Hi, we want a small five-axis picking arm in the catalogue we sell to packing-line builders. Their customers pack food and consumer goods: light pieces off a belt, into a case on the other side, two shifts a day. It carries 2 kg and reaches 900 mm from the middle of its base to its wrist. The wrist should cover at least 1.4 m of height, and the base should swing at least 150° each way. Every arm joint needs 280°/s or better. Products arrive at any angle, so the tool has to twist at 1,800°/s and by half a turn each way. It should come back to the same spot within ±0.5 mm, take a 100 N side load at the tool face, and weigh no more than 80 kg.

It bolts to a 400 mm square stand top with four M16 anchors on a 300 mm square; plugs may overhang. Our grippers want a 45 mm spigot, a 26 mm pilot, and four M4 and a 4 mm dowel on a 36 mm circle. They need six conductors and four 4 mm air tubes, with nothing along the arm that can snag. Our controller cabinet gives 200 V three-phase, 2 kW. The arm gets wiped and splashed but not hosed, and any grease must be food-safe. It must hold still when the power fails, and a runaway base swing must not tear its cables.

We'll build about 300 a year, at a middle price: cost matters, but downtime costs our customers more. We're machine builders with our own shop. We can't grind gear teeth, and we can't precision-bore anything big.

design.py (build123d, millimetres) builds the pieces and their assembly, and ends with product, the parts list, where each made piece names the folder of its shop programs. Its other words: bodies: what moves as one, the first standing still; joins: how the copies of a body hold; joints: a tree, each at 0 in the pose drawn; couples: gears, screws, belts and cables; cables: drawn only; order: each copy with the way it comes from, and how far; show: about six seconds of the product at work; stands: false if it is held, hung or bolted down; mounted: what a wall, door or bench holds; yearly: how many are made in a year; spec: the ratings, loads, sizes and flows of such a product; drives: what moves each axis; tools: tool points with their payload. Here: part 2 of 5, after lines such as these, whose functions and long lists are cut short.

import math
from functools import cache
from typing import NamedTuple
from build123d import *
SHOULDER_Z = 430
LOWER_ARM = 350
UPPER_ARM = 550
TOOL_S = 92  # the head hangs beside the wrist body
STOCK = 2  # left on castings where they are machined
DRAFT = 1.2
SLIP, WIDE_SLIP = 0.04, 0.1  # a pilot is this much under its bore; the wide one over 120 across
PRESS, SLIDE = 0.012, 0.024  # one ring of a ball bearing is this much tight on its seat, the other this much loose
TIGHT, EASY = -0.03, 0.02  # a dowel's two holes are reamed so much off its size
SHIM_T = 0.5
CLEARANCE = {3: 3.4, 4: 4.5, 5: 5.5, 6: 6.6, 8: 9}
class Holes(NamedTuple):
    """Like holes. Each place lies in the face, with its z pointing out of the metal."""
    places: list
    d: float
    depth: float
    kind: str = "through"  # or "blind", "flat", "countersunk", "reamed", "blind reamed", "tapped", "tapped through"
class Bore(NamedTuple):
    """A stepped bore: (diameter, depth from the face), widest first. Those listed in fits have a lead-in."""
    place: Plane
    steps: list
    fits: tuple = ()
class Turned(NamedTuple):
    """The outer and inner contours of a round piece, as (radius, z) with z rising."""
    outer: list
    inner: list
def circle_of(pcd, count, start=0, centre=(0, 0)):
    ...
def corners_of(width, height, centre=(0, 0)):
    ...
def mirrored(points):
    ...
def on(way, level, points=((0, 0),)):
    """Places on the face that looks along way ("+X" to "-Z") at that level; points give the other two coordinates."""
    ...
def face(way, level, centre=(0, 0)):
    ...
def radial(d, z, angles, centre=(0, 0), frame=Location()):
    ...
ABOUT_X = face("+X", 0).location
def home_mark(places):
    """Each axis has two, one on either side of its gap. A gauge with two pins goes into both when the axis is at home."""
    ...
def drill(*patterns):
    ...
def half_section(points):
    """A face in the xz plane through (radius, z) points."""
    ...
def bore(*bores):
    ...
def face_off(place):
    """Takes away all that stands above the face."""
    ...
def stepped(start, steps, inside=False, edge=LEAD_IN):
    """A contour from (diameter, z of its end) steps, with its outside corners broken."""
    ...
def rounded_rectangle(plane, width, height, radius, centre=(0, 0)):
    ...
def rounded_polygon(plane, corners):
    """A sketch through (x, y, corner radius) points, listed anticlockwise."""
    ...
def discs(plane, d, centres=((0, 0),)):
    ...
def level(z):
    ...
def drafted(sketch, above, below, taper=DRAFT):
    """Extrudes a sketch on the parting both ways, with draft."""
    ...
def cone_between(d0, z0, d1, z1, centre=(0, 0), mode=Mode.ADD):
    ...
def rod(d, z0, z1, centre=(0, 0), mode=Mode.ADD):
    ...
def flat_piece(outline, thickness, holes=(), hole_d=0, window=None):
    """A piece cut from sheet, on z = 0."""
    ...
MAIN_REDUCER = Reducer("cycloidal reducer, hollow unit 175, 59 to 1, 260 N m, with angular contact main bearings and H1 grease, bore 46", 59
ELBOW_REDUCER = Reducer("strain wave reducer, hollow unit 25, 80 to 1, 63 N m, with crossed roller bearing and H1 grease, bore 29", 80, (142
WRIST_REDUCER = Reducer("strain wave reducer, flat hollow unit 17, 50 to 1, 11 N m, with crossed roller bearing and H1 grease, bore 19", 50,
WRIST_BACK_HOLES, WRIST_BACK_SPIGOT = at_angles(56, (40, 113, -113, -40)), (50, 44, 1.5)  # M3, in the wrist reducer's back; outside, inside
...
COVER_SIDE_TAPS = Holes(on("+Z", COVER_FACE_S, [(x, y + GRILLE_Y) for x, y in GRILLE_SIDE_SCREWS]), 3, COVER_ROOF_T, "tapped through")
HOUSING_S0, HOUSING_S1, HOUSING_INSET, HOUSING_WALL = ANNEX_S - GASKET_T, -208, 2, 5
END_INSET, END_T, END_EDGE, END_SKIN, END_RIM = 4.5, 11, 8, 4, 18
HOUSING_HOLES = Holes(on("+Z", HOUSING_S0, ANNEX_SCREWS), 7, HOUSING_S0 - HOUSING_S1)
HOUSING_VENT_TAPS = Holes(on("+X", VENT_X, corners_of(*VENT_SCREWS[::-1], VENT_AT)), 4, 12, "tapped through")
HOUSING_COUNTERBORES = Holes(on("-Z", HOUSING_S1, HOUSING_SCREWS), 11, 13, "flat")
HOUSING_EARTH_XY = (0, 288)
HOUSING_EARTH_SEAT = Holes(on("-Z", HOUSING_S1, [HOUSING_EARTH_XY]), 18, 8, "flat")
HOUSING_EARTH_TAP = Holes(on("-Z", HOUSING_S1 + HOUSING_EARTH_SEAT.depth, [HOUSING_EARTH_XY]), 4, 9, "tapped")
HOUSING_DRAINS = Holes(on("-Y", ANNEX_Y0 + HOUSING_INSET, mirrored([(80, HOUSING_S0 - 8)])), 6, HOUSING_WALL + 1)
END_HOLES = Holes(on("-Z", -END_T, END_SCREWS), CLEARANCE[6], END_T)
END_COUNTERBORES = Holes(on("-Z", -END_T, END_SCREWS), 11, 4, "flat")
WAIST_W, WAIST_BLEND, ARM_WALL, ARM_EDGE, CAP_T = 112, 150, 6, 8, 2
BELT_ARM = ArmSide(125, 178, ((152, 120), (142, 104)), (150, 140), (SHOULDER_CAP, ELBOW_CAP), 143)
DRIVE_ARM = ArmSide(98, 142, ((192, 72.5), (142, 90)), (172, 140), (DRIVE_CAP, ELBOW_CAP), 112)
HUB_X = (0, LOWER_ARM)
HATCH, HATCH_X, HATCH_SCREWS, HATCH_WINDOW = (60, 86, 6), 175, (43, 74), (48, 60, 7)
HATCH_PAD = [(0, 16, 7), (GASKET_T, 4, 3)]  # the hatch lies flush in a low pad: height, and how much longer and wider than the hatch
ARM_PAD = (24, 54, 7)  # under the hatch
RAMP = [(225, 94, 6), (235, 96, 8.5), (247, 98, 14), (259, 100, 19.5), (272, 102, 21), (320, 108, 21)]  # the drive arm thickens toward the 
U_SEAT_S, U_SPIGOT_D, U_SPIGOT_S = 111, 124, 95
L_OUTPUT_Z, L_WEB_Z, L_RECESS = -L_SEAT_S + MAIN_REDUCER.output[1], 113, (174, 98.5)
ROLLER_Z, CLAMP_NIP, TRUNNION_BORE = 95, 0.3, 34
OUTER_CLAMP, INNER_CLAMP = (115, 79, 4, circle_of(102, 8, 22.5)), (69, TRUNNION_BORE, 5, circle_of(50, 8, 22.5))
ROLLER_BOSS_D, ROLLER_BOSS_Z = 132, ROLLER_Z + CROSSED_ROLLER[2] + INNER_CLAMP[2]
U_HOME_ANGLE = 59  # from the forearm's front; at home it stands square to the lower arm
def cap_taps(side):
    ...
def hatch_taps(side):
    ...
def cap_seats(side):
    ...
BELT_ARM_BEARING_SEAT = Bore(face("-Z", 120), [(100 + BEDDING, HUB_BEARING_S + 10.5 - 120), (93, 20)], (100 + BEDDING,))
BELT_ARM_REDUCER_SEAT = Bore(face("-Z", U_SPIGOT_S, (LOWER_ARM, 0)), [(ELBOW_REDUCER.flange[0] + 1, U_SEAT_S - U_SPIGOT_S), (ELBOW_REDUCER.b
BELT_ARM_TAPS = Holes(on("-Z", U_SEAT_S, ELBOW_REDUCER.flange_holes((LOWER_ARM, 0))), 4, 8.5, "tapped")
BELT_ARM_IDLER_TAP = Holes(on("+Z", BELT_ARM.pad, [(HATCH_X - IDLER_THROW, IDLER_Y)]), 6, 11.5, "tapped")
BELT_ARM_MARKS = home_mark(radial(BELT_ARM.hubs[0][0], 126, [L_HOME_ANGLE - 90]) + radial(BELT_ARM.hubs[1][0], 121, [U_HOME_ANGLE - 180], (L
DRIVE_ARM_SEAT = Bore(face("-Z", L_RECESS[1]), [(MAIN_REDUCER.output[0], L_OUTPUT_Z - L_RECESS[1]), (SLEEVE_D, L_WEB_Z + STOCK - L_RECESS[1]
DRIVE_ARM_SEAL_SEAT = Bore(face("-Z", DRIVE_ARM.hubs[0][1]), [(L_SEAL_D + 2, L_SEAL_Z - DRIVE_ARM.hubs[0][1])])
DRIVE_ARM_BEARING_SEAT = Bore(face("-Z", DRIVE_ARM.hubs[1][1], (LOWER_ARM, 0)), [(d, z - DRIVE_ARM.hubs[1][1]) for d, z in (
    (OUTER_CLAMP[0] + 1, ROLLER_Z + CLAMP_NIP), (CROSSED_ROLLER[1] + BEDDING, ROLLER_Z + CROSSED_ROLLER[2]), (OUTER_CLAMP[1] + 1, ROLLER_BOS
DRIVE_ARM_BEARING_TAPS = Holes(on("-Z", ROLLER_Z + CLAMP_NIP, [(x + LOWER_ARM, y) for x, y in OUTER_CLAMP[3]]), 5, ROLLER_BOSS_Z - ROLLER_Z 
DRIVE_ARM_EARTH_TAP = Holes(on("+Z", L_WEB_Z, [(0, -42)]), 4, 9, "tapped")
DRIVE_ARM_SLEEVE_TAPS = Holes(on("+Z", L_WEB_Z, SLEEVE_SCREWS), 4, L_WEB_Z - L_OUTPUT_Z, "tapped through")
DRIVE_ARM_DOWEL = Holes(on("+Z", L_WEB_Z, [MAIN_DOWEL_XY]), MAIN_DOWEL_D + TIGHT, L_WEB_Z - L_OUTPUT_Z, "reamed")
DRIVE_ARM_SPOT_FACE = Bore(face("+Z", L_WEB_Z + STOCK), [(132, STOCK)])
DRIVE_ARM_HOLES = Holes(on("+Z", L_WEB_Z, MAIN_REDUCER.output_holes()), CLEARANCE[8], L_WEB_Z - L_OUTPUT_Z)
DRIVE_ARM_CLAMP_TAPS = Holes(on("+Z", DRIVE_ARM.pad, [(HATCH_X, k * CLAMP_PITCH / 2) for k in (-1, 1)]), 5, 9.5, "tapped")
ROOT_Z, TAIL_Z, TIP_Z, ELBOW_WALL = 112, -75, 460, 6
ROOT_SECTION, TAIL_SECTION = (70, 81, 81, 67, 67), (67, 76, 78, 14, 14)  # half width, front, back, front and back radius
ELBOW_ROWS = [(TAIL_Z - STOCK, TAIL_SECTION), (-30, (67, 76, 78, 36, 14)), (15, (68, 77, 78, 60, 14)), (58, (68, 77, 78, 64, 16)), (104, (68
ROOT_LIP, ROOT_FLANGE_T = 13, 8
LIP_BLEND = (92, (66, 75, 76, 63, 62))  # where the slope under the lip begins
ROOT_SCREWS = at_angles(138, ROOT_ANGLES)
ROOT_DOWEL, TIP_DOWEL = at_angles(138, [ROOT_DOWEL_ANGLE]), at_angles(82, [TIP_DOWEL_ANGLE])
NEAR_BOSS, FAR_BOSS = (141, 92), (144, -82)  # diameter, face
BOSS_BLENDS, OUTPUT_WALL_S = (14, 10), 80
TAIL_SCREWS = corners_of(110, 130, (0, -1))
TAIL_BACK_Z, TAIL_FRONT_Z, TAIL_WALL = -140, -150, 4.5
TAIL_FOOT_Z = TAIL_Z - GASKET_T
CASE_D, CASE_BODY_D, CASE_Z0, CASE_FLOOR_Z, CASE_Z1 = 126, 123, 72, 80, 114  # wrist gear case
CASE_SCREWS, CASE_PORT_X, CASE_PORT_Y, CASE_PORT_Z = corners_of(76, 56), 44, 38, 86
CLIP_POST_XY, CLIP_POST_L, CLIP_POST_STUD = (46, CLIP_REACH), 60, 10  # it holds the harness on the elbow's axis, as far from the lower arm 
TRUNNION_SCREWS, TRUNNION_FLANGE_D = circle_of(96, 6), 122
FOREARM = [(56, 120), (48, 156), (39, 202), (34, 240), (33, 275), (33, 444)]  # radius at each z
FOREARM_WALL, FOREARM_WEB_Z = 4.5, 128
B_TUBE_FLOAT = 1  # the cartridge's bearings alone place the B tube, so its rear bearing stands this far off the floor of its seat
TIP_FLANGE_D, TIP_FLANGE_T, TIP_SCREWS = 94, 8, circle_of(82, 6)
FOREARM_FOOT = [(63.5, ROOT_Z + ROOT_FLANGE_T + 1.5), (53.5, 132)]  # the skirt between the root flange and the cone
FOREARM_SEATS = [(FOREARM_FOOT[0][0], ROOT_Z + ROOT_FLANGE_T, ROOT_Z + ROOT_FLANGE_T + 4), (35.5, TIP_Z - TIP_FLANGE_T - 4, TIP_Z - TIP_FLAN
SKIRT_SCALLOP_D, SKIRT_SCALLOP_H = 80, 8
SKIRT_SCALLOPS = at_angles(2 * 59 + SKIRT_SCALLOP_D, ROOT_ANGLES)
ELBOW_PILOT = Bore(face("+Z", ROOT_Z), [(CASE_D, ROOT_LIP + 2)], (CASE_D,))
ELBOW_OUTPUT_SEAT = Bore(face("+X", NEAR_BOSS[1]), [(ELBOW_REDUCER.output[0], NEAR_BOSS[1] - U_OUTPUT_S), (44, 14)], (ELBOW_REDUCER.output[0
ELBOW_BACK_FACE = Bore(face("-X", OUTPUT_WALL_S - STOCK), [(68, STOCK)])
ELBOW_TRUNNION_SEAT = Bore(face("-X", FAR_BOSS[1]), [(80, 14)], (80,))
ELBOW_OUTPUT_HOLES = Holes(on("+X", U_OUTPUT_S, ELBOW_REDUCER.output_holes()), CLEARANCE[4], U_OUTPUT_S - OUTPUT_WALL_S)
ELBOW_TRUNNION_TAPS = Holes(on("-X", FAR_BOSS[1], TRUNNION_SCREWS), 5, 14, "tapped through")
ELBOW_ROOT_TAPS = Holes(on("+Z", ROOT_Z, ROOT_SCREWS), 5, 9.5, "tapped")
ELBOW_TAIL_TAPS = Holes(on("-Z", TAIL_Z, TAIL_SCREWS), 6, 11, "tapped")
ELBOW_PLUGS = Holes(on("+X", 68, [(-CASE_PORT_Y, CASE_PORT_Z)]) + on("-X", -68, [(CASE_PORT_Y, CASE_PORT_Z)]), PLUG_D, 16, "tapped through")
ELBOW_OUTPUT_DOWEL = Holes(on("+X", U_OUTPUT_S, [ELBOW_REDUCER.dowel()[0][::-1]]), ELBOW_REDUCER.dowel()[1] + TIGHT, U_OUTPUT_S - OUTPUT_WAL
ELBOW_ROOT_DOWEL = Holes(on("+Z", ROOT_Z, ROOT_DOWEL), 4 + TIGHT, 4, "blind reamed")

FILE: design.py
ELBOW_MARK = home_mark(radial(NEAR_BOSS[0] + 0.6, 85, [U_HOME_ANGLE], frame=ABOUT_X))
TAIL_HOLES = Holes(on("+Z", TAIL_FOOT_Z, TAIL_SCREWS), CLEARANCE[6], TAIL_FOOT_Z - TAIL_FRONT_Z)
TRUNNION_STEP = ROLLER_Z + FAR_BOSS[1]
TRUNNION_L = TRUNNION_STEP + CROSSED_ROLLER[2] - CLAMP_NIP
TRUNNION = Turned(stepped(-6, [(80 - SLIP, 0), (TRUNNION_FLANGE_D, 7), (INNER_CLAMP[0], TRUNNION_STEP), (CROSSED_ROLLER[0] - SLIDE, TRUNNION_L)]), stepped(-6, [(TRUNNION_BORE, TRUNNION_L)], True, 1))
TRUNNION_TAPS = Holes(on("+Z", TRUNNION_L, INNER_CLAMP[3]), 4, 12.5, "tapped")
TRUNNION_HOLES = Holes(on("+Z", 7, TRUNNION_SCREWS), CLEARANCE[5], 7, "countersunk")
FOREARM_ROOT_SEAT = Bore(face("-Z", ROOT_Z), [(CASE_D, CASE_Z1 - ROOT_Z), (52 + SLIDE, CASE_Z1 + 7 + B_TUBE_FLOAT - ROOT_Z), (47, FOREARM_WEB_Z - ROOT_Z)], (CASE_D, 52 + SLIDE))
FOREARM_DOWELS = Holes(on("-Z", ROOT_Z, ROOT_DOWEL) + on("+Z", TIP_Z, TIP_DOWEL), 4 + EASY, 4.5, "blind reamed")
FOREARM_TIP_SEAT = Bore(face("+Z", TIP_Z), [(62, 3)], (62,))
FOREARM_ROOT_HOLES = Holes(on("-Z", ROOT_Z, ROOT_SCREWS), CLEARANCE[5], ROOT_FLANGE_T)
FOREARM_TIP_HOLES = Holes(on("+Z", TIP_Z, TIP_SCREWS), CLEARANCE[4], TIP_FLANGE_T)
FOREARM_CASE_TAPS = Holes(on("-Z", CASE_Z1, CASE_SCREWS), 5, 9.5, "tapped")

# spur stages and concentric tubes of the wrist
# The gear case, the wrist body and the head are each filled to a third with grease (NLGI 1, H1), and have an inlet and an outlet to renew it.
# The tubes are bonded to the bevel pinions and come out with the wrist. At the rear, cone-point screws hold the B tube, which a reducer follows;
# the T tube has two tangs in a slot of its gear, and a drop of compound takes up their play.
B_GEAR, B_PINION, T_GEAR, T_PINION = Spur(1, 51, 91, 99), Spur(1, 27, 90.5, 99.5), Spur(1, 60, 81.5, 89, 0.12), Spur(1, 18, 81, 89.5, 0.12)
WRIST_CENTRES = (B_GEAR.teeth + B_PINION.teeth) / 2
B_MOTOR_XY, T_MOTOR_XY = (0, -WRIST_CENTRES), (0, WRIST_CENTRES)
B_TUBE, T_TUBE = (32, 30, B_GEAR.z0, UPPER_ARM - 80), (22, 20, 66.5, UPPER_ARM - 109)  # diameter, bore, from, to
B_LOCKS_Z, T_PINS_Z = (106, UPPER_ARM - 99), UPPER_ARM - 122  # set screws that pin the tubes: B's rear and front, and T's front
TANG_PLAY = 0.5  # a tang's root and its end stand so far off, so that only the shim or the bearing places its gear
T_TANG_W, T_TANG_L, T_GEAR_LIP_D = 10, 4, 18
T_GEAR_Z0 = T_TUBE[2] - TANG_PLAY
BOND = 0.15  # play of a drawn tube in its bonded seat
LOCK_HOLE_D, LOCK_L, LOCK_TIP = 3, 6, 1  # the cone of an M4 seats in this hole, and its tip stands so far in
# The user lines touch nothing that turns. From the elbow housing they run in a standing steel liner through the T drive, and on through two elbows,
# each screwed to its own link; the liner is bonded to the first, and an O-ring and a V-ring close the way against the grease.
LINER_D, LINER_BORE, LINER_Z0, LINER_Z1 = 15, 14, 57, UPPER_ARM - 17
LINER_CAP_D, LINER_CAP_BORE, LINER_CAP_FLOOR, LINER_CAP_EAR, LINER_MOUTH_Z = 37, 32, (62, 64.5), (10, 3.5), 50  # it centres the liner, and closes the gear case behind the T gear
LINER_CAP_SCREWS = mirrored([(26, 0)])
GUIDE_D, GUIDE_BORE, GUIDE_R, GUIDE_BELLY = 13.9, 12, 16, 3.6  # the bend is so much wider in its middle
WRIST_GUIDE_LEGS, HEAD_GUIDE_LEG = (28, 80), 49.5
GUIDE_BRIDGE, GUIDE_BRIDGE_S, GUIDE_SCREWS = 7, (4, 8.5), circle_of(56, 2, 90)  # the first elbow's: width, and its two faces
GUIDE_SOCKET_D, GUIDE_SOCKET, GUIDE_RING, GUIDE_GROOVE = 20, (10.5, 15.4), (14, 1.5), (16.4, 12.6, 14.6)  # the second takes the first one's end; from the head's apex
GUIDE_BEAM, GUIDE_STAND, GUIDE_FOOT_T = (8, 12, -8), (9, 7, -9.5), 4  # its beam and its two stands: sizes, and their middle along x
HOSE_BORE, HOSE_FLARE = 14.5, 0.85
B_GEAR_BLANK = Turned(stepped(B_GEAR.z0, [(B_GEAR.tip(), B_GEAR.z1), (43, CASE_Z1), (40 + PRESS, 122)], edge=0.3), stepped(B_GEAR.z0, [(B_TUBE[0] + BOND, 122)], True))
T_GEAR_BLANK = Turned(stepped(T_GEAR_Z0, [(30 + PRESS, CASE_FLOOR_Z), (33, T_GEAR.z0), (T_GEAR.tip(), T_GEAR.z1)], edge=0.3),
                      stepped(T_GEAR_Z0, [(T_GEAR_LIP_D, T_GEAR_Z0 + T_TANG_L), (T_TUBE[0] + BOND, T_GEAR.z1)], True))
B_PINION_BLANK = Turned(stepped(81, [(14.5, B_PINION.z0), (B_PINION.tip(), B_PINION.z1)], edge=0.3), stepped(81, [(8, B_PINION.z1)], True, 0.3))
T_PINION_BLANK = Turned(stepped(T_PINION.z0, [(T_PINION.tip(), T_PINION.z1), (15, 97)], edge=0.3), stepped(T_PINION.z0, [(MOTOR_GEARED.shaft[0] + SLIP, 97)], True, 0.3))
B_GEAR_TAPS = Holes(radial(43, B_LOCKS_Z[0], (0, 180)), 4, 6.5, "tapped through")
B_PINION_TAP = Holes(radial(14.5, 85.5, [0]), 3, 4.5, "tapped through")
T_PINION_TAP = Holes(radial(15, 93.5, [0]), 3, 4.5, "tapped through")
CASE_BEARING_SEAT = Bore(face("+Z", CASE_FLOOR_Z), [(42 + SLIDE, 7), (LINER_CAP_D, CASE_FLOOR_Z - CASE_Z0)], (42 + SLIDE,))
CASE_PILOTS = [Bore(face("+Z", CASE_FLOOR_Z, xy), [(MOTOR_100.flange[1], CASE_FLOOR_Z - CASE_Z0)]) for xy in (B_MOTOR_XY, T_MOTOR_XY)]
CASE_MOTOR_SCREWS = [p for xy in (B_MOTOR_XY, T_MOTOR_XY) for p in MOTOR_100.holes(xy)[::2]]
CASE_MOTOR_TAPS = Holes(on("-Z", CASE_Z0, CASE_MOTOR_SCREWS), 4, 9.5, "tapped")
CASE_KEY_HOLE = Holes(radial(CASE_BODY_D, 85.5, [-90]), 5, 7, "tapped through")  # for the key of the B pinion's set screw
CASE_EARTH_TAP = Holes(on("-Z", CASE_Z0, [(50, -12)]), 4, 9.5, "tapped")
CASE_CAP_TAPS = Holes(on("-Z", CASE_Z0, LINER_CAP_SCREWS), 3, 5.5, "tapped")
CASE_POST_TAP = Holes(on("-Z", CASE_Z0, [CLIP_POST_XY]), 6, CLIP_POST_STUD + 1.5, "tapped")
CASE_PORTS = Holes(on("+X", CASE_PORT_X, [(-CASE_PORT_Y, CASE_PORT_Z)]) + on("-X", -CASE_PORT_X, [(CASE_PORT_Y, CASE_PORT_Z)]), GREASE_PLUG_D, 8, "tapped")
CASE_GREASE_WAYS = Holes(CASE_PORTS.places, 4, 29)
CASE_HOLES = Holes(on("-Z", CASE_Z0, CASE_SCREWS), CLEARANCE[5], CASE_Z1 - CASE_Z0)

# ---------------------------------------------------------------- wrist: the origin is where the forearm's axis meets the pitch axis
WRIST_FOOT = TIP_Z - UPPER_ARM
B_SEAT_S, WRIST_D, WRIST_WALL, WRIST_EDGE, WRIST_BLEND = 44, 98, 6, 16, 8
WRIST_ROWS = [(B_SEAT_S + STOCK, WRIST_D / 2, 0), (23, 47, -3), (0, 44, -7), (-23, 41, -11), (-46, 37, -15)]  # S, radius, z of the middle
WRIST_NECK = [(TIP_FLANGE_D / 2, WRIST_FOOT - STOCK), (TIP_FLANGE_D / 2, WRIST_FOOT + 10), (37, -62), (33, -50), (32, -12)]
CARTRIDGE_D, CARTRIDGE_BEARINGS = 50, (32, 73)  # distances from the apex
CARTRIDGE = Turned(stepped(32, [(CARTRIDGE_D - SLIP, -WRIST_FOOT), (62 - SLIP, 3 - WRIST_FOOT)]), stepped(32, [(42 + SLIDE, 39), (38, 73), (42 + SLIDE, 3 - WRIST_FOOT)], True))
WRIST_REDUCER_SEAT = Bore(face("+X", B_SEAT_S), [(WRIST_REDUCER.body[0], 15)], (WRIST_REDUCER.body[0],))
WRIST_CARTRIDGE_SEAT = Bore(face("-Z", WRIST_FOOT), [(CARTRIDGE_D, -WRIST_FOOT - 30)], (CARTRIDGE_D,))
WRIST_REDUCER_TAPS = Holes(on("+X", B_SEAT_S, WRIST_REDUCER.flange_holes()), 3, 6, "tapped")
WRIST_FOOT_TAPS = Holes(on("-Z", WRIST_FOOT, TIP_SCREWS), 4, 9.5, "tapped")
WRIST_FOOT_DOWEL = Holes(on("-Z", WRIST_FOOT, TIP_DOWEL), 4 + TIGHT, 4, "blind reamed")
WRIST_PORTS = Holes(on("-X", WRIST_ROWS[-1][0], [(0, WRIST_ROWS[-1][2] + k * 11) for k in (1, -1)]), GREASE_PLUG_D, WRIST_WALL + 0.5, "tapped through")
B_HOME_ANGLE = 225  # the head points along the forearm
WRIST_MARK = home_mark(radial(WRIST_D + 1, 38, [B_HOME_ANGLE], frame=ABOUT_X))
B_OUTPUT_S = B_SEAT_S + WRIST_REDUCER.output[1]
HEAD_HUB_S, HEAD_S0, HEAD_WALL_S = 49, 54, 66
HEAD_W, HEAD_S1, HEAD_TOP, HEAD_Z, HEAD_R, HEAD_TOP_R = 78, 131, -38, 51, 8, 14
HEAD_HUB = [(0, HEAD_HUB_S - STOCK), (WRIST_D / 2, HEAD_HUB_S - STOCK), (WRIST_D / 2, 60), (WRIST_D / 2 - 11, 71), (0, 71)]
HEAD_POCKET, HEAD_POCKET_Z = (53.5, 58, 7.5, (HEAD_WALL_S + 26.75, 0)), -23
LID_EDGE_Z, LID_SLOPE, LID, LID_SCREWS, LID_T = 18, 44, (66, 82, 6), (52, 66), 2
LID_FACE = Plane((HEAD_S1, 0, LID_EDGE_Z), (math.cos(math.radians(LID_SLOPE)), 0, math.sin(math.radians(LID_SLOPE))), (math.sin(math.radians(LID_SLOPE)), 0, -math.cos(math.radians(LID_SLOPE))))
LID_PLACE = LID_FACE.shift_origin(LID_FACE.from_local_coords((-LID[0] / 2, 0, 0)))
NOSE, NOSE_T, NOSE_SCREWS, NOSE_PILOT = (76, 76, 8), 4, corners_of(62, 62), 56
HEAD_SEAT = Bore(face("-X", HEAD_HUB_S), [(WRIST_REDUCER.flange[0] + 2, B_OUTPUT_S - 3 - HEAD_HUB_S), (WRIST_REDUCER.output[0], B_OUTPUT_S - HEAD_HUB_S), (26 - PRESS, HEAD_WALL_S - HEAD_HUB_S)], (WRIST_REDUCER.output[0], 26 - PRESS))
HEAD_PILOT = Bore(face("+Z", HEAD_Z, (TOOL_S, 0)), [(NOSE_PILOT + 8, 2.5)], (NOSE_PILOT + 8,))
HEAD_SCREWS = [p for p in WRIST_REDUCER.output_holes() if p[1] < LID_EDGE_Z]  # the ten that a key reaches under the lid; a dowel stands between the other two
HEAD_OUTPUT_HOLES = Holes(on("+X", HEAD_WALL_S, HEAD_SCREWS), CLEARANCE[3], HEAD_WALL_S - B_OUTPUT_S)
HEAD_KEY_HOLES = Holes(on("+X", HEAD_S1, [p for p in HEAD_SCREWS if p[1] > 0]), 5, 13)
HEAD_DOWEL = Holes(on("-X", B_OUTPUT_S, [WRIST_REDUCER.dowel()[0][::-1]]), WRIST_REDUCER.dowel()[1] + TIGHT, HEAD_WALL_S - B_OUTPUT_S, "reamed")
HEAD_PORTS = Holes(on("+Y", HEAD_W / 2, [(78, -8), (105, 35)]), GREASE_PLUG_D, (HEAD_W - HEAD_POCKET[1]) / 2, "tapped through")
HEAD_MARK = home_mark(radial(WRIST_D, 55, [B_HOME_ANGLE], frame=ABOUT_X))
HEAD_GUIDE_TAPS = Holes(on("+Z", HEAD_POCKET_Z, [(74, k * 23.5) for k in (1, -1)]), 3, 7, "tapped")
HEAD_NOSE_TAPS = Holes(on("+Z", HEAD_Z, [(x + TOOL_S, y) for x, y in NOSE_SCREWS]), 4, 8, "tapped")
HEAD_LID_TAPS = Holes([LID_PLACE.shift_origin(LID_PLACE.from_local_coords((x, y, 0))) for x, y in corners_of(*LID_SCREWS)], 3, 6, "tapped")
TOOL_BEARINGS_Z, TOOL_SEAL, TOOL_SEAL_Z, TOOL_Z = (29, 44), (28, 40, 5), 52, 66
NOSE_Z, TOOL_NECK_Z = 58, 59
GUIDE_SEAL_Z, GUIDE_SEAL_GAP, GUIDE_SEAL_D = 44, 4.5, 19  # a V-ring on the standing elbow runs on this step of the flange's bore
TUBE_SEAL_D, TUBE_SEAL_NIP, TUBE_SEAL_Z, TUBE_SEAL_L, TUBE_SEAL_PCD = 22, 1.4, 56, 6, 9.2  # a slit rubber insert in the flange grips the lines, and turns them with the tool
CIRCLIP_GROOVE, CIRCLIP_SLOT, CIRCLIP_T, CIRCLIP_B, CIRCLIP_LUG, CIRCLIP_GAP = 23.9, 1.3, 1.2, 3, 4.4, 4.2  # DIN 471 for a shaft of 25: it holds the flange in its bearings
NOSE_BOSS = Turned(stepped(TOOL_BEARINGS_Z[0], [(45, HEAD_Z - 2), (NOSE_PILOT + 8 - SLIP, HEAD_Z), (106, HEAD_Z + NOSE_T), (66, NOSE_Z)]),
                   stepped(TOOL_BEARINGS_Z[0], [(37 - PRESS, TOOL_BEARINGS_Z[0] + 7), (33, TOOL_BEARINGS_Z[1]), (37 - PRESS, TOOL_SEAL_Z), (TOOL_SEAL[1], NOSE_Z)], True))
NOSE_HOLES = Holes(on("+Z", HEAD_Z + NOSE_T, NOSE_SCREWS), CLEARANCE[4], NOSE_T)
NOSE_MARK = home_mark(on("+Z", NOSE_Z, [(0, 28)]))
MITRE_SHOULDER, HEAD_SHOULDER = 18.5, 26  # from the apex: where the shim of the wrist's T gears begins, and where that of the head's ends
# Each of the head's gears slides up to its shim and is bonded there; four tangs on its shaft stand in slots of its lip, and bear 60 MPa at T's peak
TANG_W, TANG_END, TANG_ROOT, TANG_SLOT_L = 5, 16.8, 20, 22
# Tool face: spigot 45 h7, pilot 26 H7, four M4 and a dowel of 4 H7 on a circle of 36
TOOL_FLANGE = Turned(stepped(TANG_END, [(17 - SLIDE, HEAD_SHOULDER), (25 - SLIDE, TOOL_BEARINGS_Z[1] + 7), (TOOL_SEAL[0], TOOL_NECK_Z), (45, TOOL_Z)], edge=0.3),
                     stepped(TANG_END, [(HOSE_BORE, GUIDE_SEAL_Z), (GUIDE_SEAL_D + 1, TUBE_SEAL_Z), (TUBE_SEAL_D, TUBE_SEAL_Z + TUBE_SEAL_L), (26, TOOL_Z)], True, 0.3))
TOOL_TAPS = Holes(on("+Z", TOOL_Z, circle_of(36, 4, 45)), 4, TOOL_Z - TOOL_NECK_Z, "tapped through")
TOOL_DOWEL = Holes(on("+Z", TOOL_Z, [(18, 0)]), 4, TOOL_Z - TOOL_NECK_Z, "reamed")
TOOL_MARK = home_mark(radial(45, (TOOL_NECK_Z + TOOL_Z) / 2, [90]))


def mitre_blank(gear, back, steps, bores):
    """The cone of a bevel gear up to its back face, then its hub's and its bore's steps."""
    toe, land = gear.heel() - gear.width, 0.25
    (r0, z0), (r1, z1), (r2, z2), (r3, z3) = gear.point(toe, 1), gear.point(gear.heel(), 1), gear.point(gear.heel(), -1.6), gear.point(toe, -1.6)
    front = round(z3, 1)
    outer = [(r0 + land, z0 + land * (z1 - z0) / (r1 - r0)), (r1 - land, z1 - land * (z1 - z0) / (r1 - r0)), (r1 - land, z1 + land), (r1 + z1 - back, back)]
    hub = stepped(back, steps, edge=0.3)
    inner = [(r0 + z0 - outer[0][1], outer[0][1]), (r0 + z0 - front, front), *stepped(front, bores, True, 0.3)]
    if bores[0][0] == HOSE_BORE and front < GUIDE_R:  # the mouth is flared for the elbow's bend
        inner[2:4] = [(HOSE_BORE / 2 + HOSE_FLARE, front), (HOSE_BORE / 2, GUIDE_R)]
    return Turned([*outer, (steps[0][0] / 2, back), *hub[2:]] if r1 + z1 - back > steps[0][0] / 2 + 0.01 else [*outer, *hub[2:]], inner)


# bevel gears
MITRE_BEARING_Z, TAIL_BEARING_Z = MITRE_SHOULDER + SHIM_T, 105
B_DRIVER = mitre_blank(B_MITRE, 26, [(38, 30), (33, CARTRIDGE_BEARINGS[0]), (30 + PRESS, 80), (30 - BOND, 109)], [(32 - PRESS, MITRE_BEARING_Z + 7), (24.5, TAIL_BEARING_Z), (27 - PRESS, 109)])
T_DRIVER = mitre_blank(T_MITRE, 17.5, [(23, MITRE_SHOULDER), (20 - SLIDE, 109), (20 - BOND, 134)], [(LINER_D + 1.5, 134)])
B_WHEEL = mitre_blank(B_MITRE, 26, [(39, 34.5)], [(33, 26), (22, 27), (WRIST_REDUCER.input[0], 34.5)])
CROSS_SHAFT = mitre_blank(T_MITRE, 17.5, [(20, MITRE_SHOULDER), (17 - SLIDE, TOOL_S - TANG_END)], [(HOSE_BORE, TOOL_S - TANG_END)])
HEAD_GEAR = mitre_blank(HEAD_MITRE, 21, [(27, HEAD_SHOULDER - SHIM_T)], [(HOSE_BORE, TANG_ROOT - TANG_PLAY), (17, HEAD_SHOULDER - SHIM_T)])
B_DRIVER_TAPS = Holes(radial(30, UPPER_ARM - B_LOCKS_Z[1], (0, 180)), 4, 5, "tapped through")
T_DRIVER_TAPS = Holes(radial(20, UPPER_ARM - T_PINS_Z, (0, 180)), 3, 2.5, "tapped through")
B_WHEEL_FLATS = (0, 90)  # of the reducer's input; the wheel is bonded on it, and carries only its own mesh
B_WHEEL_TAPS = Holes(radial(39, 30.7, B_WHEEL_FLATS), 4, 8, "tapped through")

# The cross shaft's first bearing stands in a carrier on the reducer's housing. Its web reaches in between the B teeth and the T teeth,
# and is cut away where the pinions come; T's tooth forces (0.9 kN at peak) so pass by the reducer's input
CARRIER_D, CARRIER_S0, CARRIER_S1, CARRIER_WEB_S, CARRIER_BOSS = 62, 14, B_SEAT_S - WRIST_REDUCER.body[1], 17.5, (31, 25.2)
CARRIER_SLOPE, CARRIER_CUT = (19.5, 3), (-15, 30)  # the web thickens from this radius, by so much; the cut's x, and how far it goes
CARRIER = Turned(stepped(CARRIER_S0, [(CARRIER_D, CARRIER_S1)]), [(13 + MITRE_BEARING_Z - CARRIER_S0, CARRIER_S0),
                 *stepped(MITRE_BEARING_Z, [(26 - PRESS, MITRE_BEARING_Z + 5), (22.5, CARRIER_BOSS[1]), (WRIST_BACK_SPIGOT[0], CARRIER_S1)], True, 0.3)[1:]])
CARRIER_HOLES = Holes(on("-Z", CARRIER_S0, WRIST_BACK_HOLES), CLEARANCE[3], CARRIER_S1 - CARRIER_S0)
CARRIER_TAPS = Holes(on("-Z", CARRIER_S0, GUIDE_SCREWS), 3, 7, "tapped")


# ================================================================ castings: each is its body less its room, then machined
def plate_outline():
    with BuildSketch() as outline:
        RectangleRounded(PLATE, PLATE, PLATE_R)
        for k, width in enumerate((PLATE_PAD_W, AIR_PAD_W, PLATE_PAD_W, PLATE_PAD_W)):
            with Locations(Rot(0, 0, 90 * k) * Pos(PLATE / 2, 0)):
                Trapezoid(width + 4 * PLATE_PAD_OUT, 2 * PLATE_PAD_OUT, 45, rotation=-90)
        fillet([v for v in outline.vertices() if min(abs(v.X), abs(v.Y)) < AIR_PAD_W], 7)
    return outline.sketch


def well_outline(plane):
    with BuildSketch(plane) as sketch:
        Circle(WELL_D / 2)
        add(rounded_rectangle(Plane.XY, DUCT_W, DUCT_Y1, 8, (0, DUCT_Y1 / 2)))
    return sketch.sketch


def stop_slot(plane):
    with BuildSketch(plane) as sketch:
        with Locations((STOP_SLOT_END - STOP_SLOT_L / 2, 0)):
            SlotOverall(STOP_SLOT_L, STOP_SLOT_W)
    return sketch.sketch


def make_base_plate():
    with BuildPart() as plate:
        extrude(plate_outline(), PLATE_T)
        extrude(well_outline(level(PLATE_T)), -WELL_DEPTH, mode=Mode.SUBTRACT)
        extrude(stop_slot(level(PLATE_T)), STOP_Z - PLATE_T, mode=Mode.SUBTRACT)
        drill(PLATE_ANCHORS, PLATE_DOWELS, PLATE_TAPS, PLATE_FOOT_DOWELS, PLATE_STOP_TAP, PLATE_DRAINS, PLATE_AIR)
    return plate.part


def make_stop_blade():
    return flat_piece(rounded_polygon(Plane.XY, [(-STOP_W / 2, 0, 0), (STOP_W / 2, 0, 0), (STOP_W / 2, STOP_H, 3), (-STOP_W / 2, STOP_H, 3)]), STOP_T)


@cache
def neck_body():
    foot = PLATE_T - STOCK
    with BuildPart() as body:
        with BuildSketch(level(foot)):
            for angle in FOOT_ANGLES:
                with Locations(Rot(0, 0, angle) * Pos(FOOT_PCD / 2 - 27, 0)):
                    SlotCenterToCenter(54, FOOT_D + 1)
        extrude(amount=FOOT_Z + 1.5 - foot, taper=3)
        fillet(body.edges().group_by(Axis.Z)[-1], FOOT_EDGE_R)
        cone_between(NECK_D, foot, NECK_D - 2, NECK_Z + STOCK)
        on_neck = [e for e in body.edges() if all(abs(math.hypot(v.X, v.Y) - NECK_D / 2) < 1 for v in e.vertices())]
        fillet([e for e in on_neck if foot + 1 < e.center().Z < FOOT_Z + 2], FOOT_BLEND_R)
        for y0, top, more in ((DUCT_Y0 - 30, DUCT_Z, 1), (BOX_Y0 - 1, BOX_Z, 1.8)):
            extrude(rounded_rectangle(level(foot), BOX_W + more, BOX_Y + STOCK + 1 - y0, 3, (0, (BOX_Y + STOCK + 1 + y0) / 2)), top - foot, taper=DRAFT)
        r = NECK_BOSS_D / 2
        extrude(rounded_polygon(face("-Y", NECK_BOSS_Y - STOCK), [(-r - 2, foot, 0), (r + 2, foot, 0), (r, NECK_BOSS_Z + r, r - 0.5), (-r, NECK_BOSS_Z + r, r - 0.5)]), -12)
    return body.part


@cache
def neck_room():
    foot, top = PLATE_T - STOCK, NECK_Z + STOCK
    with BuildPart() as room:
        rod(NECK_BORE, NECK_FLOOR_Z, top)
        rod(132, foot, NECK_SEAT.place.origin.Z, mode=Mode.SUBTRACT)
        rod(SLEEVE_D - 2 * STOCK, foot, S_OUTPUT_Z + 3)
    return room.part


@cache
def box_room():
    foot = PLATE_T - STOCK
    with BuildPart() as room:
        extrude(rounded_rectangle(level(foot), DUCT_W, DUCT_Y1 - DUCT_Y0, 3, (0, (DUCT_Y0 + DUCT_Y1) / 2)), DUCT_Z - DUCT_WALL - foot)
        extrude(rounded_rectangle(face("-Y", BOX_Y0 + DUCT_WALL), *BOX_MOUTH), BOX_Y0 + DUCT_WALL - BOX_Y - STOCK - 1)
    return room.part

def make_base_neck():
    with BuildPart() as neck:
        add(neck_body())
        add([neck_room(), box_room()], mode=Mode.SUBTRACT)
        for place in (face("-Z", PLATE_T), face("+Y", BOX_Y)):
            face_off(place)
        rod(NECK_D + 4, NECK_Z, NECK_Z + STOCK, mode=Mode.SUBTRACT)
        extrude(rounded_rectangle(face("-Y", NECK_BOSS_Y, (0, NECK_BOSS_Z)), NECK_BOSS_D + 10, 50, 1), STOCK, mode=Mode.SUBTRACT)
        bore(NECK_SEAT, NECK_SLEEVE_SEAT)
        drill(NECK_SPOT_FACES, NECK_FEET, NECK_OUTPUT_HOLES, NECK_SLEEVE_TAPS, NECK_BOX_TAPS, NECK_PLUG, NECK_JAW_TAPS, NECK_EARTH_TAP)
        drill(NECK_DRAINS, NECK_FOOT_DOWELS, NECK_OUTPUT_DOWEL, NECK_MARK)
    return neck.part


def column_outline(plane, inset=0, floor=TURRET_Y0):
    half, top = TURRET_HALF - inset, TURRET_TOP_HALF - inset
    return rounded_polygon(plane, [(-half, floor, TURRET_R - inset), (half, floor, TURRET_R - inset), (half, WAIST_Y, WAIST_R), (top, SHOULDER_Z, 0), (-top, SHOULDER_Z, 0), (-half, WAIST_Y, WAIST_R)])


def annex_outline(plane, inset=0, floor=None):
    half, low, high = ANNEX_HALF - inset, floor or ANNEX_Y0 + inset, ANNEX_Y1 - inset
    foot_r = max(ANNEX_FOOT_R - inset, 10)
    return rounded_polygon(plane, [(-half, low, foot_r), (half, low, foot_r), (half, high, ANNEX_TOP_R - inset), (-half, high, ANNEX_TOP_R - inset)])


def cover_outline(plane, inset=0):
    return rounded_rectangle(plane, COVER_W - 2 * inset, COVER_H - 2 * inset, COVER_R - inset, (0, COVER_Y))


def vent_pad(plane, x):
    return rounded_polygon(plane, [(min(px, x), y, 2 * (px > VENT_X)) for px, y in VENT_PAD])


def swelling(points, more):
    """Half the section of a body of revolution: a curve through (radius, z) points, closed by straight lines through more."""
    with BuildSketch(Plane.XZ) as section:
        with BuildLine():
            Spline(*points)
            Polyline(points[-1], *more, points[0])
        make_face()
    return section.sketch


@cache
def turret_body():
    barrel_axis, far = Axis((0, SHOULDER_Z, 0), (0, 0, 1)), L_SEAT_S - STOCK
    with BuildPart() as body:
        drafted(column_outline(Plane.XY), TURRET_NEAR_S, -TURRET_FAR_S)
        ends = [e for e in body.edges().group_by(Axis.Z)[0] + body.edges().group_by(Axis.Z)[-1] if e.center().Y < SHOULDER_Z - 10]
        fillet(ends, TURRET_EDGE)
        revolve(Pos(0, SHOULDER_Z) * Rot(0, 0, 90) * swelling(BARREL, [(BARREL_FAR_D / 2, far), (0, far), (0, BARREL[0][1])]), barrel_axis)
        fillet(body.edges(Select.NEW), BARREL_BLEND)
        extrude(-annex_outline(Plane.XY).faces()[0], STOCK - ANNEX_S, taper=1)
        extrude(-vent_pad(Plane.XY, VENT_X + 1).faces()[0], STOCK - ANNEX_S, taper=1)
        extrude(cover_outline(level(88)), COVER_SEAT_S + STOCK - 88, taper=1)
        revolve(face("+Y", 0) * half_section([(0, SPIGOT_Y - STOCK), (COLLAR_D / 2, SPIGOT_Y - STOCK), (COLLAR_D / 2, TURRET_Y0 + 5), (0, TURRET_Y0 + 5)]), Axis.Y)
        drafted(rounded_polygon(Plane.XY, [(DOG_X0, DOG_Y0, 2), (DOG_X1, DOG_Y0, 3), (DOG_X1, DOG_Y1, 3), (92, DOG_Y1, 0), (92, COLLAR_Y + 3, 0), (DOG_X0, COLLAR_Y + 3, 2)]), DOG_W / 2, DOG_W / 2, 1)
        extrude(discs(face("+Y", PEG_Y - 50, (PEG_X, PEG_S)), PEG_D + 5), 50, taper=3)
        fillet(body.edges(Select.NEW), PEG_BLEND)
        foot_d, top_d, height = PORT_BOSS
        revolve(PORT * half_section([(0, -height), (foot_d / 2, -height), (top_d / 2, 0), (0, 0)]), Axis(PORT.origin, PORT.z_dir))
        fillet(body.edges(Select.NEW), PORT_BLEND)
    return body.part


@cache
def turret_room():
    near, far, wall = TURRET_NEAR_S - TURRET_WALL, TURRET_FAR_S + TURRET_WALL, TURRET_WALL
    inside = [(r - wall, min(s, near)) for r, s in BARREL[1:]]
    with BuildPart() as room:
        extrude(column_outline(level(far), wall + 1, TURRET_FLOOR_Y), near - far)
        revolve(Pos(0, SHOULDER_Z) * swelling(inside, [(BARREL_FAR_D / 2 - wall, L_SEAT_S + 21), (0, L_SEAT_S + 21), (0, near)]), Axis((0, SHOULDER_Z, 0), (0, 0, 1)))
        extrude(cover_outline(level(near - 7), -3), 8, mode=Mode.SUBTRACT)  # frame behind the cover's screws
        extrude(rounded_rectangle(level(near - 10), *OPENING), COVER_SEAT_S + STOCK - near + 10)
        extrude(annex_outline(level(ANNEX_S - STOCK), ANNEX_WALL, TURRET_FLOOR_Y), far + 2 - ANNEX_S + STOCK)
        extrude(discs(level(ANNEX_S - STOCK), 17, ANNEX_SCREWS), far - ANNEX_S + STOCK, mode=Mode.SUBTRACT)
        rod(70, near - 1, HUB_S + STOCK, (0, SHOULDER_Z))
        rod(MAIN_REDUCER.body[0] - 3 * STOCK, L_SEAT_S - STOCK, L_SEAT_S + 22, (0, SHOULDER_Z))
        extrude(discs(face("+Y", SPIGOT_Y - STOCK), MAIN_REDUCER.body[0] - 3 * STOCK), TURRET_FLOOR_Y + 1 - SPIGOT_Y + STOCK)
        # webs that carry the two motor plates and the electrics
        with BuildSketch(level(L_WEB_S + 2)):
            Polygon((-TURRET_HALF, WEB_Y0), (TURRET_HALF, WEB_Y0), (TURRET_HALF, ANNEX_Y1), (2, ANNEX_Y1), (2, WEB_Y1), (-TURRET_HALF, WEB_Y1), align=None)
        extrude(amount=WEB_T - 2, mode=Mode.SUBTRACT)
        extrude(rounded_rectangle(level(L_WEB_S - STOCK), *BAND), STOCK + 2, mode=Mode.SUBTRACT)
        extrude(rounded_rectangle(level(L_WEB_S - STOCK), *L_PLATE, L_MOTOR_XY), STOCK + 2, mode=Mode.SUBTRACT)
        extrude(rounded_rectangle(level(L_WEB_S - STOCK), *L_WINDOW, L_MOTOR_XY), WEB_T + STOCK)
        extrude(rounded_rectangle(level(U_WEB_S - WEB_T), 116, U_PLATE[1] + 10, 12, (U_MOTOR_X - 17, U_MOTOR_XY[1])), WEB_T - 2, mode=Mode.SUBTRACT)
        extrude(rounded_rectangle(level(U_WEB_S - 2), *U_PLATE, U_MOTOR_XY), STOCK + 2, mode=Mode.SUBTRACT)
        extrude(rounded_rectangle(level(U_WEB_S - WEB_T), *U_WINDOW, U_MOTOR_XY), WEB_T + STOCK)
    return room.part


def make_turret():
    with BuildPart() as turret:
        add(turret_body())
        add(turret_room(), mode=Mode.SUBTRACT)
        face_off(face("+Z", HUB_S))
        extrude(cover_outline(level(COVER_SEAT_S), -1), 5, mode=Mode.SUBTRACT)
        extrude(discs(face("-Z", L_SEAT_S, (0, SHOULDER_Z)), BARREL_FAR_D + 4), 5, mode=Mode.SUBTRACT)
        with Locations((0, ANNEX_Y0 + 1, ANNEX_S)):
            Box(2 * TURRET_HALF, ANNEX_Y1 - ANNEX_Y0, 30, align=(Align.CENTER, Align.MIN, Align.MAX), mode=Mode.SUBTRACT)
        for pad in (BAND, (*L_PLATE, L_MOTOR_XY)):
            extrude(rounded_rectangle(level(L_WEB_S), *pad), -STOCK, mode=Mode.SUBTRACT)
        extrude(rounded_rectangle(level(U_WEB_S), *U_PLATE, U_MOTOR_XY), STOCK, mode=Mode.SUBTRACT)
        rim = COLLAR_D / 2 + 1
        relief = [(0, 0), (0, SPIGOT_Y), (SPIGOT_D / 2, SPIGOT_Y), (SPIGOT_D / 2, COLLAR_Y), (rim, COLLAR_Y), (rim, 0)]
        revolve(face("+Y", 0) * half_section(relief), Axis.Y, mode=Mode.SUBTRACT)
        bore(TURRET_S_SEAT, TURRET_L_SEAT, TURRET_JACK_SEAT)
        drill(TURRET_S_TAPS, TURRET_L_TAPS, TURRET_JACK_TAPS, TURRET_COVER_TAPS, TURRET_ANNEX_TAPS)
        drill(TURRET_L_PLATE_TAPS, TURRET_U_PLATE_TAPS, TURRET_BOARD_TAPS, TURRET_TERMINAL_TAPS, TURRET_TRUNK_TAPS, TURRET_EARTH_TAP)
        drill(*TURRET_PLUGS, TURRET_GREASE_WAY, TURRET_DRAINS, TURRET_CLIP_TAP, TURRET_MARKS)
    return turret.part


def scallops(plane, radius):
    """The hollows that lead to the cover's screws; those beside each top corner run into one."""
    half, top, bottom = COVER_W / 2, COVER_Y + COVER_H / 2, COVER_Y - COVER_H / 2
    (top_x, _), (_, upper_y), (_, lower_y) = COVER_SCREWS[1:4]
    with BuildSketch(plane) as sketch:
        with Locations(*mirrored([(0, top), (half, lower_y), (top_x, bottom), (0, bottom)])):
            Circle(radius)
        with BuildSketch(mode=Mode.PRIVATE) as corner:
            with BuildLine():
                FilletPolyline((top_x, top), (half, top), (half, upper_y), radius=COVER_R + 4)
                offset(amount=radius)
            make_face()
        add(corner.sketch)
        add(mirror(corner.sketch, Plane.YZ, mode=Mode.PRIVATE))
    return sketch.sketch


def cover_shell(inset, foot, top, scallop_foot):
    with BuildPart() as shell:
        extrude(cover_outline(level(foot), inset), top - foot, taper=math.degrees(math.atan(COVER_LEAN / (COVER_FACE_S - COVER_FOOT_S))))
        fillet(shell.edges().group_by(Axis.Z)[-1], COVER_EDGE - inset)
        for low, high in zip(scallops(level(scallop_foot), SCALLOP_R + inset).faces().sort_by_distance((-90, 0, 0)), scallops(level(top + 1), SCALLOP_R + inset + 2).faces().sort_by_distance((-90, 0, 0))):
            loft([low, high], ruled=True, mode=Mode.SUBTRACT)
            if not inset:
                fillet([e for e in shell.edges(Select.NEW) if e.center().Z > scallop_foot + 1], SCALLOP_EDGE)
    return shell.part


@cache
def cover_body():
    with BuildPart() as body:
        add(cover_shell(0, COVER_FOOT_S - STOCK, COVER_FACE_S - 0.5, COVER_FOOT_S + COVER_FLANGE_T + 1))
        extrude(rounded_rectangle(level(COVER_FACE_S - 1), GRILLE[0] + 3, GRILLE[1] + 3, GRILLE[2] + 1.5, (0, GRILLE_Y)), 1 + STOCK, taper=10)
    return body.part


@cache
def cover_room():
    return cover_shell(COVER_WALL + 0.5, COVER_FOOT_S - STOCK, COVER_FACE_S - COVER_ROOF_T, COVER_FOOT_S - STOCK - 1)


def make_motor_cover():
    with BuildPart() as cover:
        add(cover_body())
        add(cover_room(), mode=Mode.SUBTRACT)
        face_off(face("-Z", COVER_FOOT_S))
        face_off(face("+Z", COVER_FACE_S))
        bore(COVER_FAN_WINDOW)
        drill(COVER_SPOT_FACES, COVER_HOLES, COVER_GRILLE_TAPS, COVER_SIDE_TAPS, COVER_FAN_HOLES, COVER_FAN_COUNTERBORES, COVER_DRAIN)
    return cover.part


@cache
def housing_body():
    foot, length = level(HOUSING_S0 + STOCK), HOUSING_S0 - HOUSING_S1 + 2 * STOCK
    with BuildPart() as body:
        extrude(-annex_outline(foot, HOUSING_INSET).faces()[0], length, taper=1)
        extrude(-vent_pad(foot, VENT_X + 4).faces()[0], length, taper=1)
    return body.part


@cache
def housing_room():
    foot, length = level(HOUSING_S0 + STOCK), HOUSING_S0 - HOUSING_S1 + 2 * STOCK
    with BuildPart() as room:
        extrude(-annex_outline(foot, HOUSING_INSET + HOUSING_WALL).faces()[0], length, taper=1)
        with BuildSketch(foot):  # ribs for the long screws and the earth screw
            for (x, y), (dx, dy) in zip([*ANNEX_SCREWS, HOUSING_EARTH_XY], ((8, -8), (10, 0), (0, 10), (-8, -8), (-10, 0), (0, 10), (0, 12))):
                SlotCenterPoint((x + dx, y + dy), (x, y), 16)
        extrude(amount=-length, mode=Mode.SUBTRACT)
    return room.part


def make_motor_housing():
    with BuildPart() as housing:
        add(housing_body())
        add(housing_room(), mode=Mode.SUBTRACT)
        for place in (face("+Z", HOUSING_S0), face("-Z", HOUSING_S1), face("+X", VENT_X)):
            face_off(place)
        extrude(rounded_rectangle(face("+X", VENT_X, VENT_AT), *FAN_WINDOW), -14, mode=Mode.SUBTRACT)
        drill(HOUSING_HOLES, HOUSING_COUNTERBORES, HOUSING_VENT_TAPS, HOUSING_EARTH_SEAT, HOUSING_EARTH_TAP, HOUSING_DRAINS)
    return housing.part


def make_end_cover():
    with BuildPart() as cover:
        extrude(annex_outline(Plane.XY, END_INSET), -END_T)
        fillet(cover.edges().group_by(Axis.Z)[0], END_EDGE)
        extrude(annex_outline(Plane.XY, END_INSET + END_RIM), END_SKIN - END_T, mode=Mode.SUBTRACT)
        drill(END_COUNTERBORES, END_HOLES)
    return cover.part


def waist_outline(plane, side, inset):
    """The two hubs, joined by a waist that blends into them."""
    (r0, r1), half = [d / 2 - 2 - inset for d in side.crowns], WAIST_W / 2 - inset
    blend = WAIST_BLEND + inset
    reach = [math.sqrt((r + blend) ** 2 - (half + blend) ** 2) for r in (r0, r1)]
    touch = [(x * r / (r + blend), (half + blend) * r / (r + blend)) for x, r in zip(reach, (r0, r1))]
    a, b, c, d = touch[0], (reach[0], half), (LOWER_ARM - reach[1], half), (LOWER_ARM - touch[1][0], touch[1][1])
    low = lambda p: (p[0], -p[1])
    with BuildSketch(plane) as sketch:
        with BuildLine():
            ThreePointArc(a, (-r0, 0), low(a))
            RadiusArc(low(a), low(b), blend)
            Line(low(b), low(c))
            RadiusArc(low(c), low(d), blend)
            ThreePointArc(low(d), (LOWER_ARM + r1, 0), d)
            RadiusArc(d, c, blend)
            Line(c, b)
            RadiusArc(b, a, blend)
        make_face()
    return sketch.sketch


@cache
def arm_body(side):
    parting, lean = side.parting(), math.tan(math.radians(DRAFT))
    with BuildPart() as body:
        drafted(waist_outline(level(parting), side, 0), side.outer - parting, parting - side.inner, 1.5)
        fillet(body.edges().group_by(Axis.Z)[-1], ARM_EDGE)
        fillet(body.edges().group_by(Axis.Z)[0], ARM_EDGE - 2)
        for x, (d, inner), crown in zip(HUB_X, side.hubs, side.crowns):
            foot = (U_SPIGOT_S if side is BELT_ARM and x else inner) - STOCK
            hub = [(0, foot), (d / 2 - lean * (parting - foot), foot), (d / 2, parting), (crown / 2, side.top()), (0, side.top())]
            revolve(Pos(x, 0) * Rot(0, 0, 180 * (not x)) * half_section(hub), Axis((x, 0, 0), (0, 0, 1)))
        if side is DRIVE_ARM:
            ramp = [rounded_rectangle(face("+X", x, (0, side.inner + 4)), w, t, 2.9) for x, w, t in RAMP]
            loft(ramp[:-1])
            loft(ramp[-2:])
        loft([rounded_rectangle(level(side.outer + h), HATCH[0] + longer, HATCH[1] + wider, HATCH[2] + wider / 2, (HATCH_X, 0)) for h, longer, wider in HATCH_PAD])
    return body.part


@cache
def arm_room(side):
    floor, roof = side.inner + ARM_WALL, side.seat() - ARM_WALL
    with BuildPart() as room:
        extrude(waist_outline(level(floor), side, ARM_WALL - 0.5), roof - floor)
        fillet(room.edges().group_by(Axis.Z)[0] + room.edges().group_by(Axis.Z)[-1], 3)
        for x, (d, _), (_, _, opening) in zip(HUB_X, side.hubs, side.caps):
            rod(d, side.seat() - 10, roof, (x, 0), Mode.SUBTRACT)  # ring under the cap's screws
            rod(opening, side.seat() - 11, side.top(), (x, 0))
        extrude(rounded_rectangle(level(roof - 1), *HATCH_WINDOW, (HATCH_X, 0)), side.top() - roof + 1)
        extrude(rounded_rectangle(level(floor), *ARM_PAD, (HATCH_X, 0)), side.pad + STOCK - floor, mode=Mode.SUBTRACT)
        if side is BELT_ARM:
            rod(116, floor, 140, mode=Mode.SUBTRACT)
            rod(88, side.hubs[0][1] - STOCK, 141)
            rod(ELBOW_REDUCER.body[0] - 5, U_SEAT_S - STOCK, floor + 1, (LOWER_ARM, 0))
            rod(ELBOW_REDUCER.flange[0] - 4, U_SPIGOT_S - STOCK, U_SEAT_S - STOCK, (LOWER_ARM, 0))
        else:
            rod(130, floor, L_WEB_Z + STOCK, mode=Mode.SUBTRACT)
            rod(L_RECESS[0], side.hubs[0][1] - STOCK, L_RECESS[1])
            rod(SLEEVE_D - 5, L_RECESS[1] - 1, L_WEB_Z + STOCK + 1)
            rod(ROLLER_BOSS_D, floor, ROLLER_BOSS_Z, (LOWER_ARM, 0), Mode.SUBTRACT)
            rod(OUTER_CLAMP[1] - 4, side.hubs[1][1] - STOCK, ROLLER_BOSS_Z + 1, (LOWER_ARM, 0))
    return room.part


def arm_side(side):
    """The casting with the seats and threads that both sides have."""
    add(arm_body(side))
    add(arm_room(side), mode=Mode.SUBTRACT)
    bore(*cap_seats(side))
    extrude(rounded_rectangle(level(side.seat()), HATCH[0] + 1, HATCH[1] + 1, HATCH[2] + 0.5, (HATCH_X, 0)), 3, mode=Mode.SUBTRACT)
    extrude(rounded_rectangle(level(side.pad), *ARM_PAD, (HATCH_X, 0)), STOCK, mode=Mode.SUBTRACT)
    drill(cap_taps(side), hatch_taps(side))


def make_belt_arm():
    (shoulder_d, shoulder_face), (elbow_d, elbow_face) = BELT_ARM.hubs
    with BuildPart() as arm:
        arm_side(BELT_ARM)
        rod(shoulder_d + 2, shoulder_face - STOCK, shoulder_face, mode=Mode.SUBTRACT)
        face_off(face("-Z", U_SPIGOT_S))
        with BuildSketch(level(U_SPIGOT_S)):
            with Locations((LOWER_ARM, 0)):
                Circle(elbow_d / 2 + 1)
                Circle(U_SPIGOT_D / 2, mode=Mode.SUBTRACT)
        extrude(amount=elbow_face - U_SPIGOT_S, mode=Mode.SUBTRACT)
        bore(BELT_ARM_BEARING_SEAT, BELT_ARM_REDUCER_SEAT)
        drill(BELT_ARM_TAPS, BELT_ARM_IDLER_TAP, BELT_ARM_MARKS)
    return arm.part


def make_drive_arm():
    with BuildPart() as arm:
        arm_side(DRIVE_ARM)
        for x, (d, inner) in zip(HUB_X, DRIVE_ARM.hubs):
            rod(d + 2, inner - STOCK, inner, (x, 0), Mode.SUBTRACT)
        bore(DRIVE_ARM_SEAT, DRIVE_ARM_SEAL_SEAT, DRIVE_ARM_BEARING_SEAT, DRIVE_ARM_SPOT_FACE)
        drill(DRIVE_ARM_HOLES, DRIVE_ARM_CLAMP_TAPS, DRIVE_ARM_BEARING_TAPS, DRIVE_ARM_EARTH_TAP, DRIVE_ARM_SLEEVE_TAPS, DRIVE_ARM_DOWEL)
    return arm.part


def elbow_section(z, sizes, inset=0):
    """Front and back lean in from the parting at x = 0."""
    half, front, back, front_r, back_r = (v - inset for v in sizes)
    lean = half * math.tan(math.radians(DRAFT))
    return rounded_polygon(level(z), [(0, front, 0), (-half, front - lean, front_r), (-half, lean - back, back_r), (0, -back, 0), (half, lean - back, back_r), (half, front - lean, front_r)])


@cache
def elbow_body():
    with BuildPart() as body:
        loft([elbow_section(z, sizes) for z, sizes in ELBOW_ROWS])
        for (d, end), way, blend in zip((NEAR_BOSS, FAR_BOSS), ("+X", "-X"), BOSS_BLENDS):
            extrude(discs(face(way, 0), d + 3.4), abs(end) + STOCK, taper=1)
            fillet(body.edges(Select.NEW), blend)
        loft([elbow_section(z, sizes) for z, sizes in (LIP_BLEND, (ROOT_Z - ROOT_LIP, ROOT_SECTION), (ROOT_Z + STOCK, ROOT_SECTION))], ruled=True)
    return body.part


@cache
def elbow_room():
    with BuildPart() as room:
        loft([elbow_section(z, sizes, ELBOW_WALL) for z, sizes in ELBOW_ROWS])
        extrude(discs(level(ROOT_Z - ROOT_LIP - 2), 200), 10, mode=Mode.SUBTRACT)
        rod(CASE_D - 5, ROOT_Z - ROOT_LIP - 4, ROOT_Z + STOCK)
        for x, y in TAIL_SCREWS:  # bosses for the tail cover's screws
            extrude(rounded_rectangle(level(TAIL_Z - STOCK), 24, 24, 6, (x + math.copysign(6, x), y + math.copysign(6, y))), 18, mode=Mode.SUBTRACT)
        extrude(discs(face("+X", 0), NEAR_BOSS[0] - 16), OUTPUT_WALL_S - STOCK)
        extrude(discs(face("+X", 0), 39), NEAR_BOSS[1] + STOCK)
        extrude(discs(face("-X", 0), FAR_BOSS[0] - 18), -FAR_BOSS[1] - 14)
        extrude(discs(face("-X", 0), 75), STOCK - FAR_BOSS[1])
    return room.part


def make_elbow_housing():
    with BuildPart() as housing:
        add(elbow_body())
        add(elbow_room(), mode=Mode.SUBTRACT)
        for place in (face("+Z", ROOT_Z), face("-Z", TAIL_Z), face("+X", NEAR_BOSS[1]), face("-X", FAR_BOSS[1])):
            face_off(place)
        bore(ELBOW_PILOT, ELBOW_OUTPUT_SEAT, ELBOW_BACK_FACE, ELBOW_TRUNNION_SEAT)
        drill(ELBOW_OUTPUT_HOLES, ELBOW_TRUNNION_TAPS, ELBOW_ROOT_TAPS, ELBOW_TAIL_TAPS, ELBOW_PLUGS, ELBOW_OUTPUT_DOWEL, ELBOW_ROOT_DOWEL, ELBOW_MARK)
    return housing.part


def tail_shell(inset):
    """One box over both wrist motors; its front half is the longer."""
    foot = TAIL_FOOT_Z + STOCK
    with BuildPart() as shell:
        extrude(-elbow_section(foot, TAIL_SECTION, inset).faces()[0], foot - TAIL_FRONT_Z - inset, taper=DRAFT)
        with BuildSketch(Plane.YZ):
            Polygon((inset + 1, TAIL_FRONT_Z - 1), (inset, TAIL_BACK_Z + inset), (-100, TAIL_BACK_Z + inset), (-100, TAIL_FRONT_Z - 1), align=None)
        extrude(amount=100, both=True, mode=Mode.SUBTRACT)
    return shell.part


@cache
def tail_body():
    return tail_shell(0)


@cache
def tail_room():
    with BuildPart() as room:
        add(tail_shell(TAIL_WALL))
        for x, y in TAIL_SCREWS:
            extrude(rounded_rectangle(level(TAIL_FRONT_Z), 24, 24, 6.5, (x + math.copysign(5.5, x), y + math.copysign(5.5, y))), 80, mode=Mode.SUBTRACT)
    return room.part


TAIL_SEATS = [Holes(on("-Z", z, [p for p in TAIL_SCREWS if p[1] * way > 0]), 11, 4, "flat") for z, way in ((TAIL_BACK_Z, -1), (TAIL_FRONT_Z, 1))]


def make_tail_cover():
    with BuildPart() as cover:
        add(tail_body())
        add(tail_room(), mode=Mode.SUBTRACT)
        face_off(face("+Z", TAIL_FOOT_Z))
        drill(TAIL_HOLES, *TAIL_SEATS)
    return cover.part

@cache
def forearm_body():
    flange = TIP_Z - TIP_FLANGE_T - 1
    with BuildPart() as body:
        tip = [(FOREARM[-1][0], FOREARM[-1][1]), (36, flange - 1), (TIP_FLANGE_D / 2, flange), (TIP_FLANGE_D / 2, TIP_Z + STOCK), (0, TIP_Z + STOCK), (0, ROOT_Z), (FOREARM[0][0], ROOT_Z)]
        revolve(swelling(FOREARM[:-1], tip), Axis.Z)
        extrude(elbow_section(ROOT_Z - STOCK, ROOT_SECTION), ROOT_FLANGE_T + STOCK + 1.5)
        (r0, z0), (r1, z1) = FOREARM_FOOT
        cone_between(2 * r0, z0, 2 * r1, z1)
    return body.part


@cache
def forearm_room():
    inside = [(r - FOREARM_WALL, max(z, FOREARM_WEB_Z)) for r, z in [(53.5, FOREARM_WEB_Z), *FOREARM[1:-1]]]
    with BuildPart() as room:
        r = inside[-1][0]
        revolve(swelling(inside, [(r, TIP_Z + STOCK), (0, TIP_Z + STOCK), (0, ROOT_Z - STOCK), (21, ROOT_Z - STOCK), (21, FOREARM_WEB_Z)]), Axis.Z)
    return room.part


def make_forearm():
    with BuildPart() as forearm:
        add(forearm_body())
        add(forearm_room(), mode=Mode.SUBTRACT)
        face_off(face("-Z", ROOT_Z))
        face_off(face("+Z", TIP_Z))
        for inner, z0, z1 in FOREARM_SEATS:
            revolve(half_section([(inner, z0), (90, z0), (90, z1), (inner, z1)]), Axis.Z, mode=Mode.SUBTRACT)
        extrude(discs(level(ROOT_Z + ROOT_FLANGE_T), SKIRT_SCALLOP_D, SKIRT_SCALLOPS), SKIRT_SCALLOP_H, mode=Mode.SUBTRACT)
        bore(FOREARM_ROOT_SEAT, FOREARM_TIP_SEAT)
        drill(FOREARM_ROOT_HOLES, FOREARM_TIP_HOLES, FOREARM_CASE_TAPS, FOREARM_DOWELS)
    return forearm.part
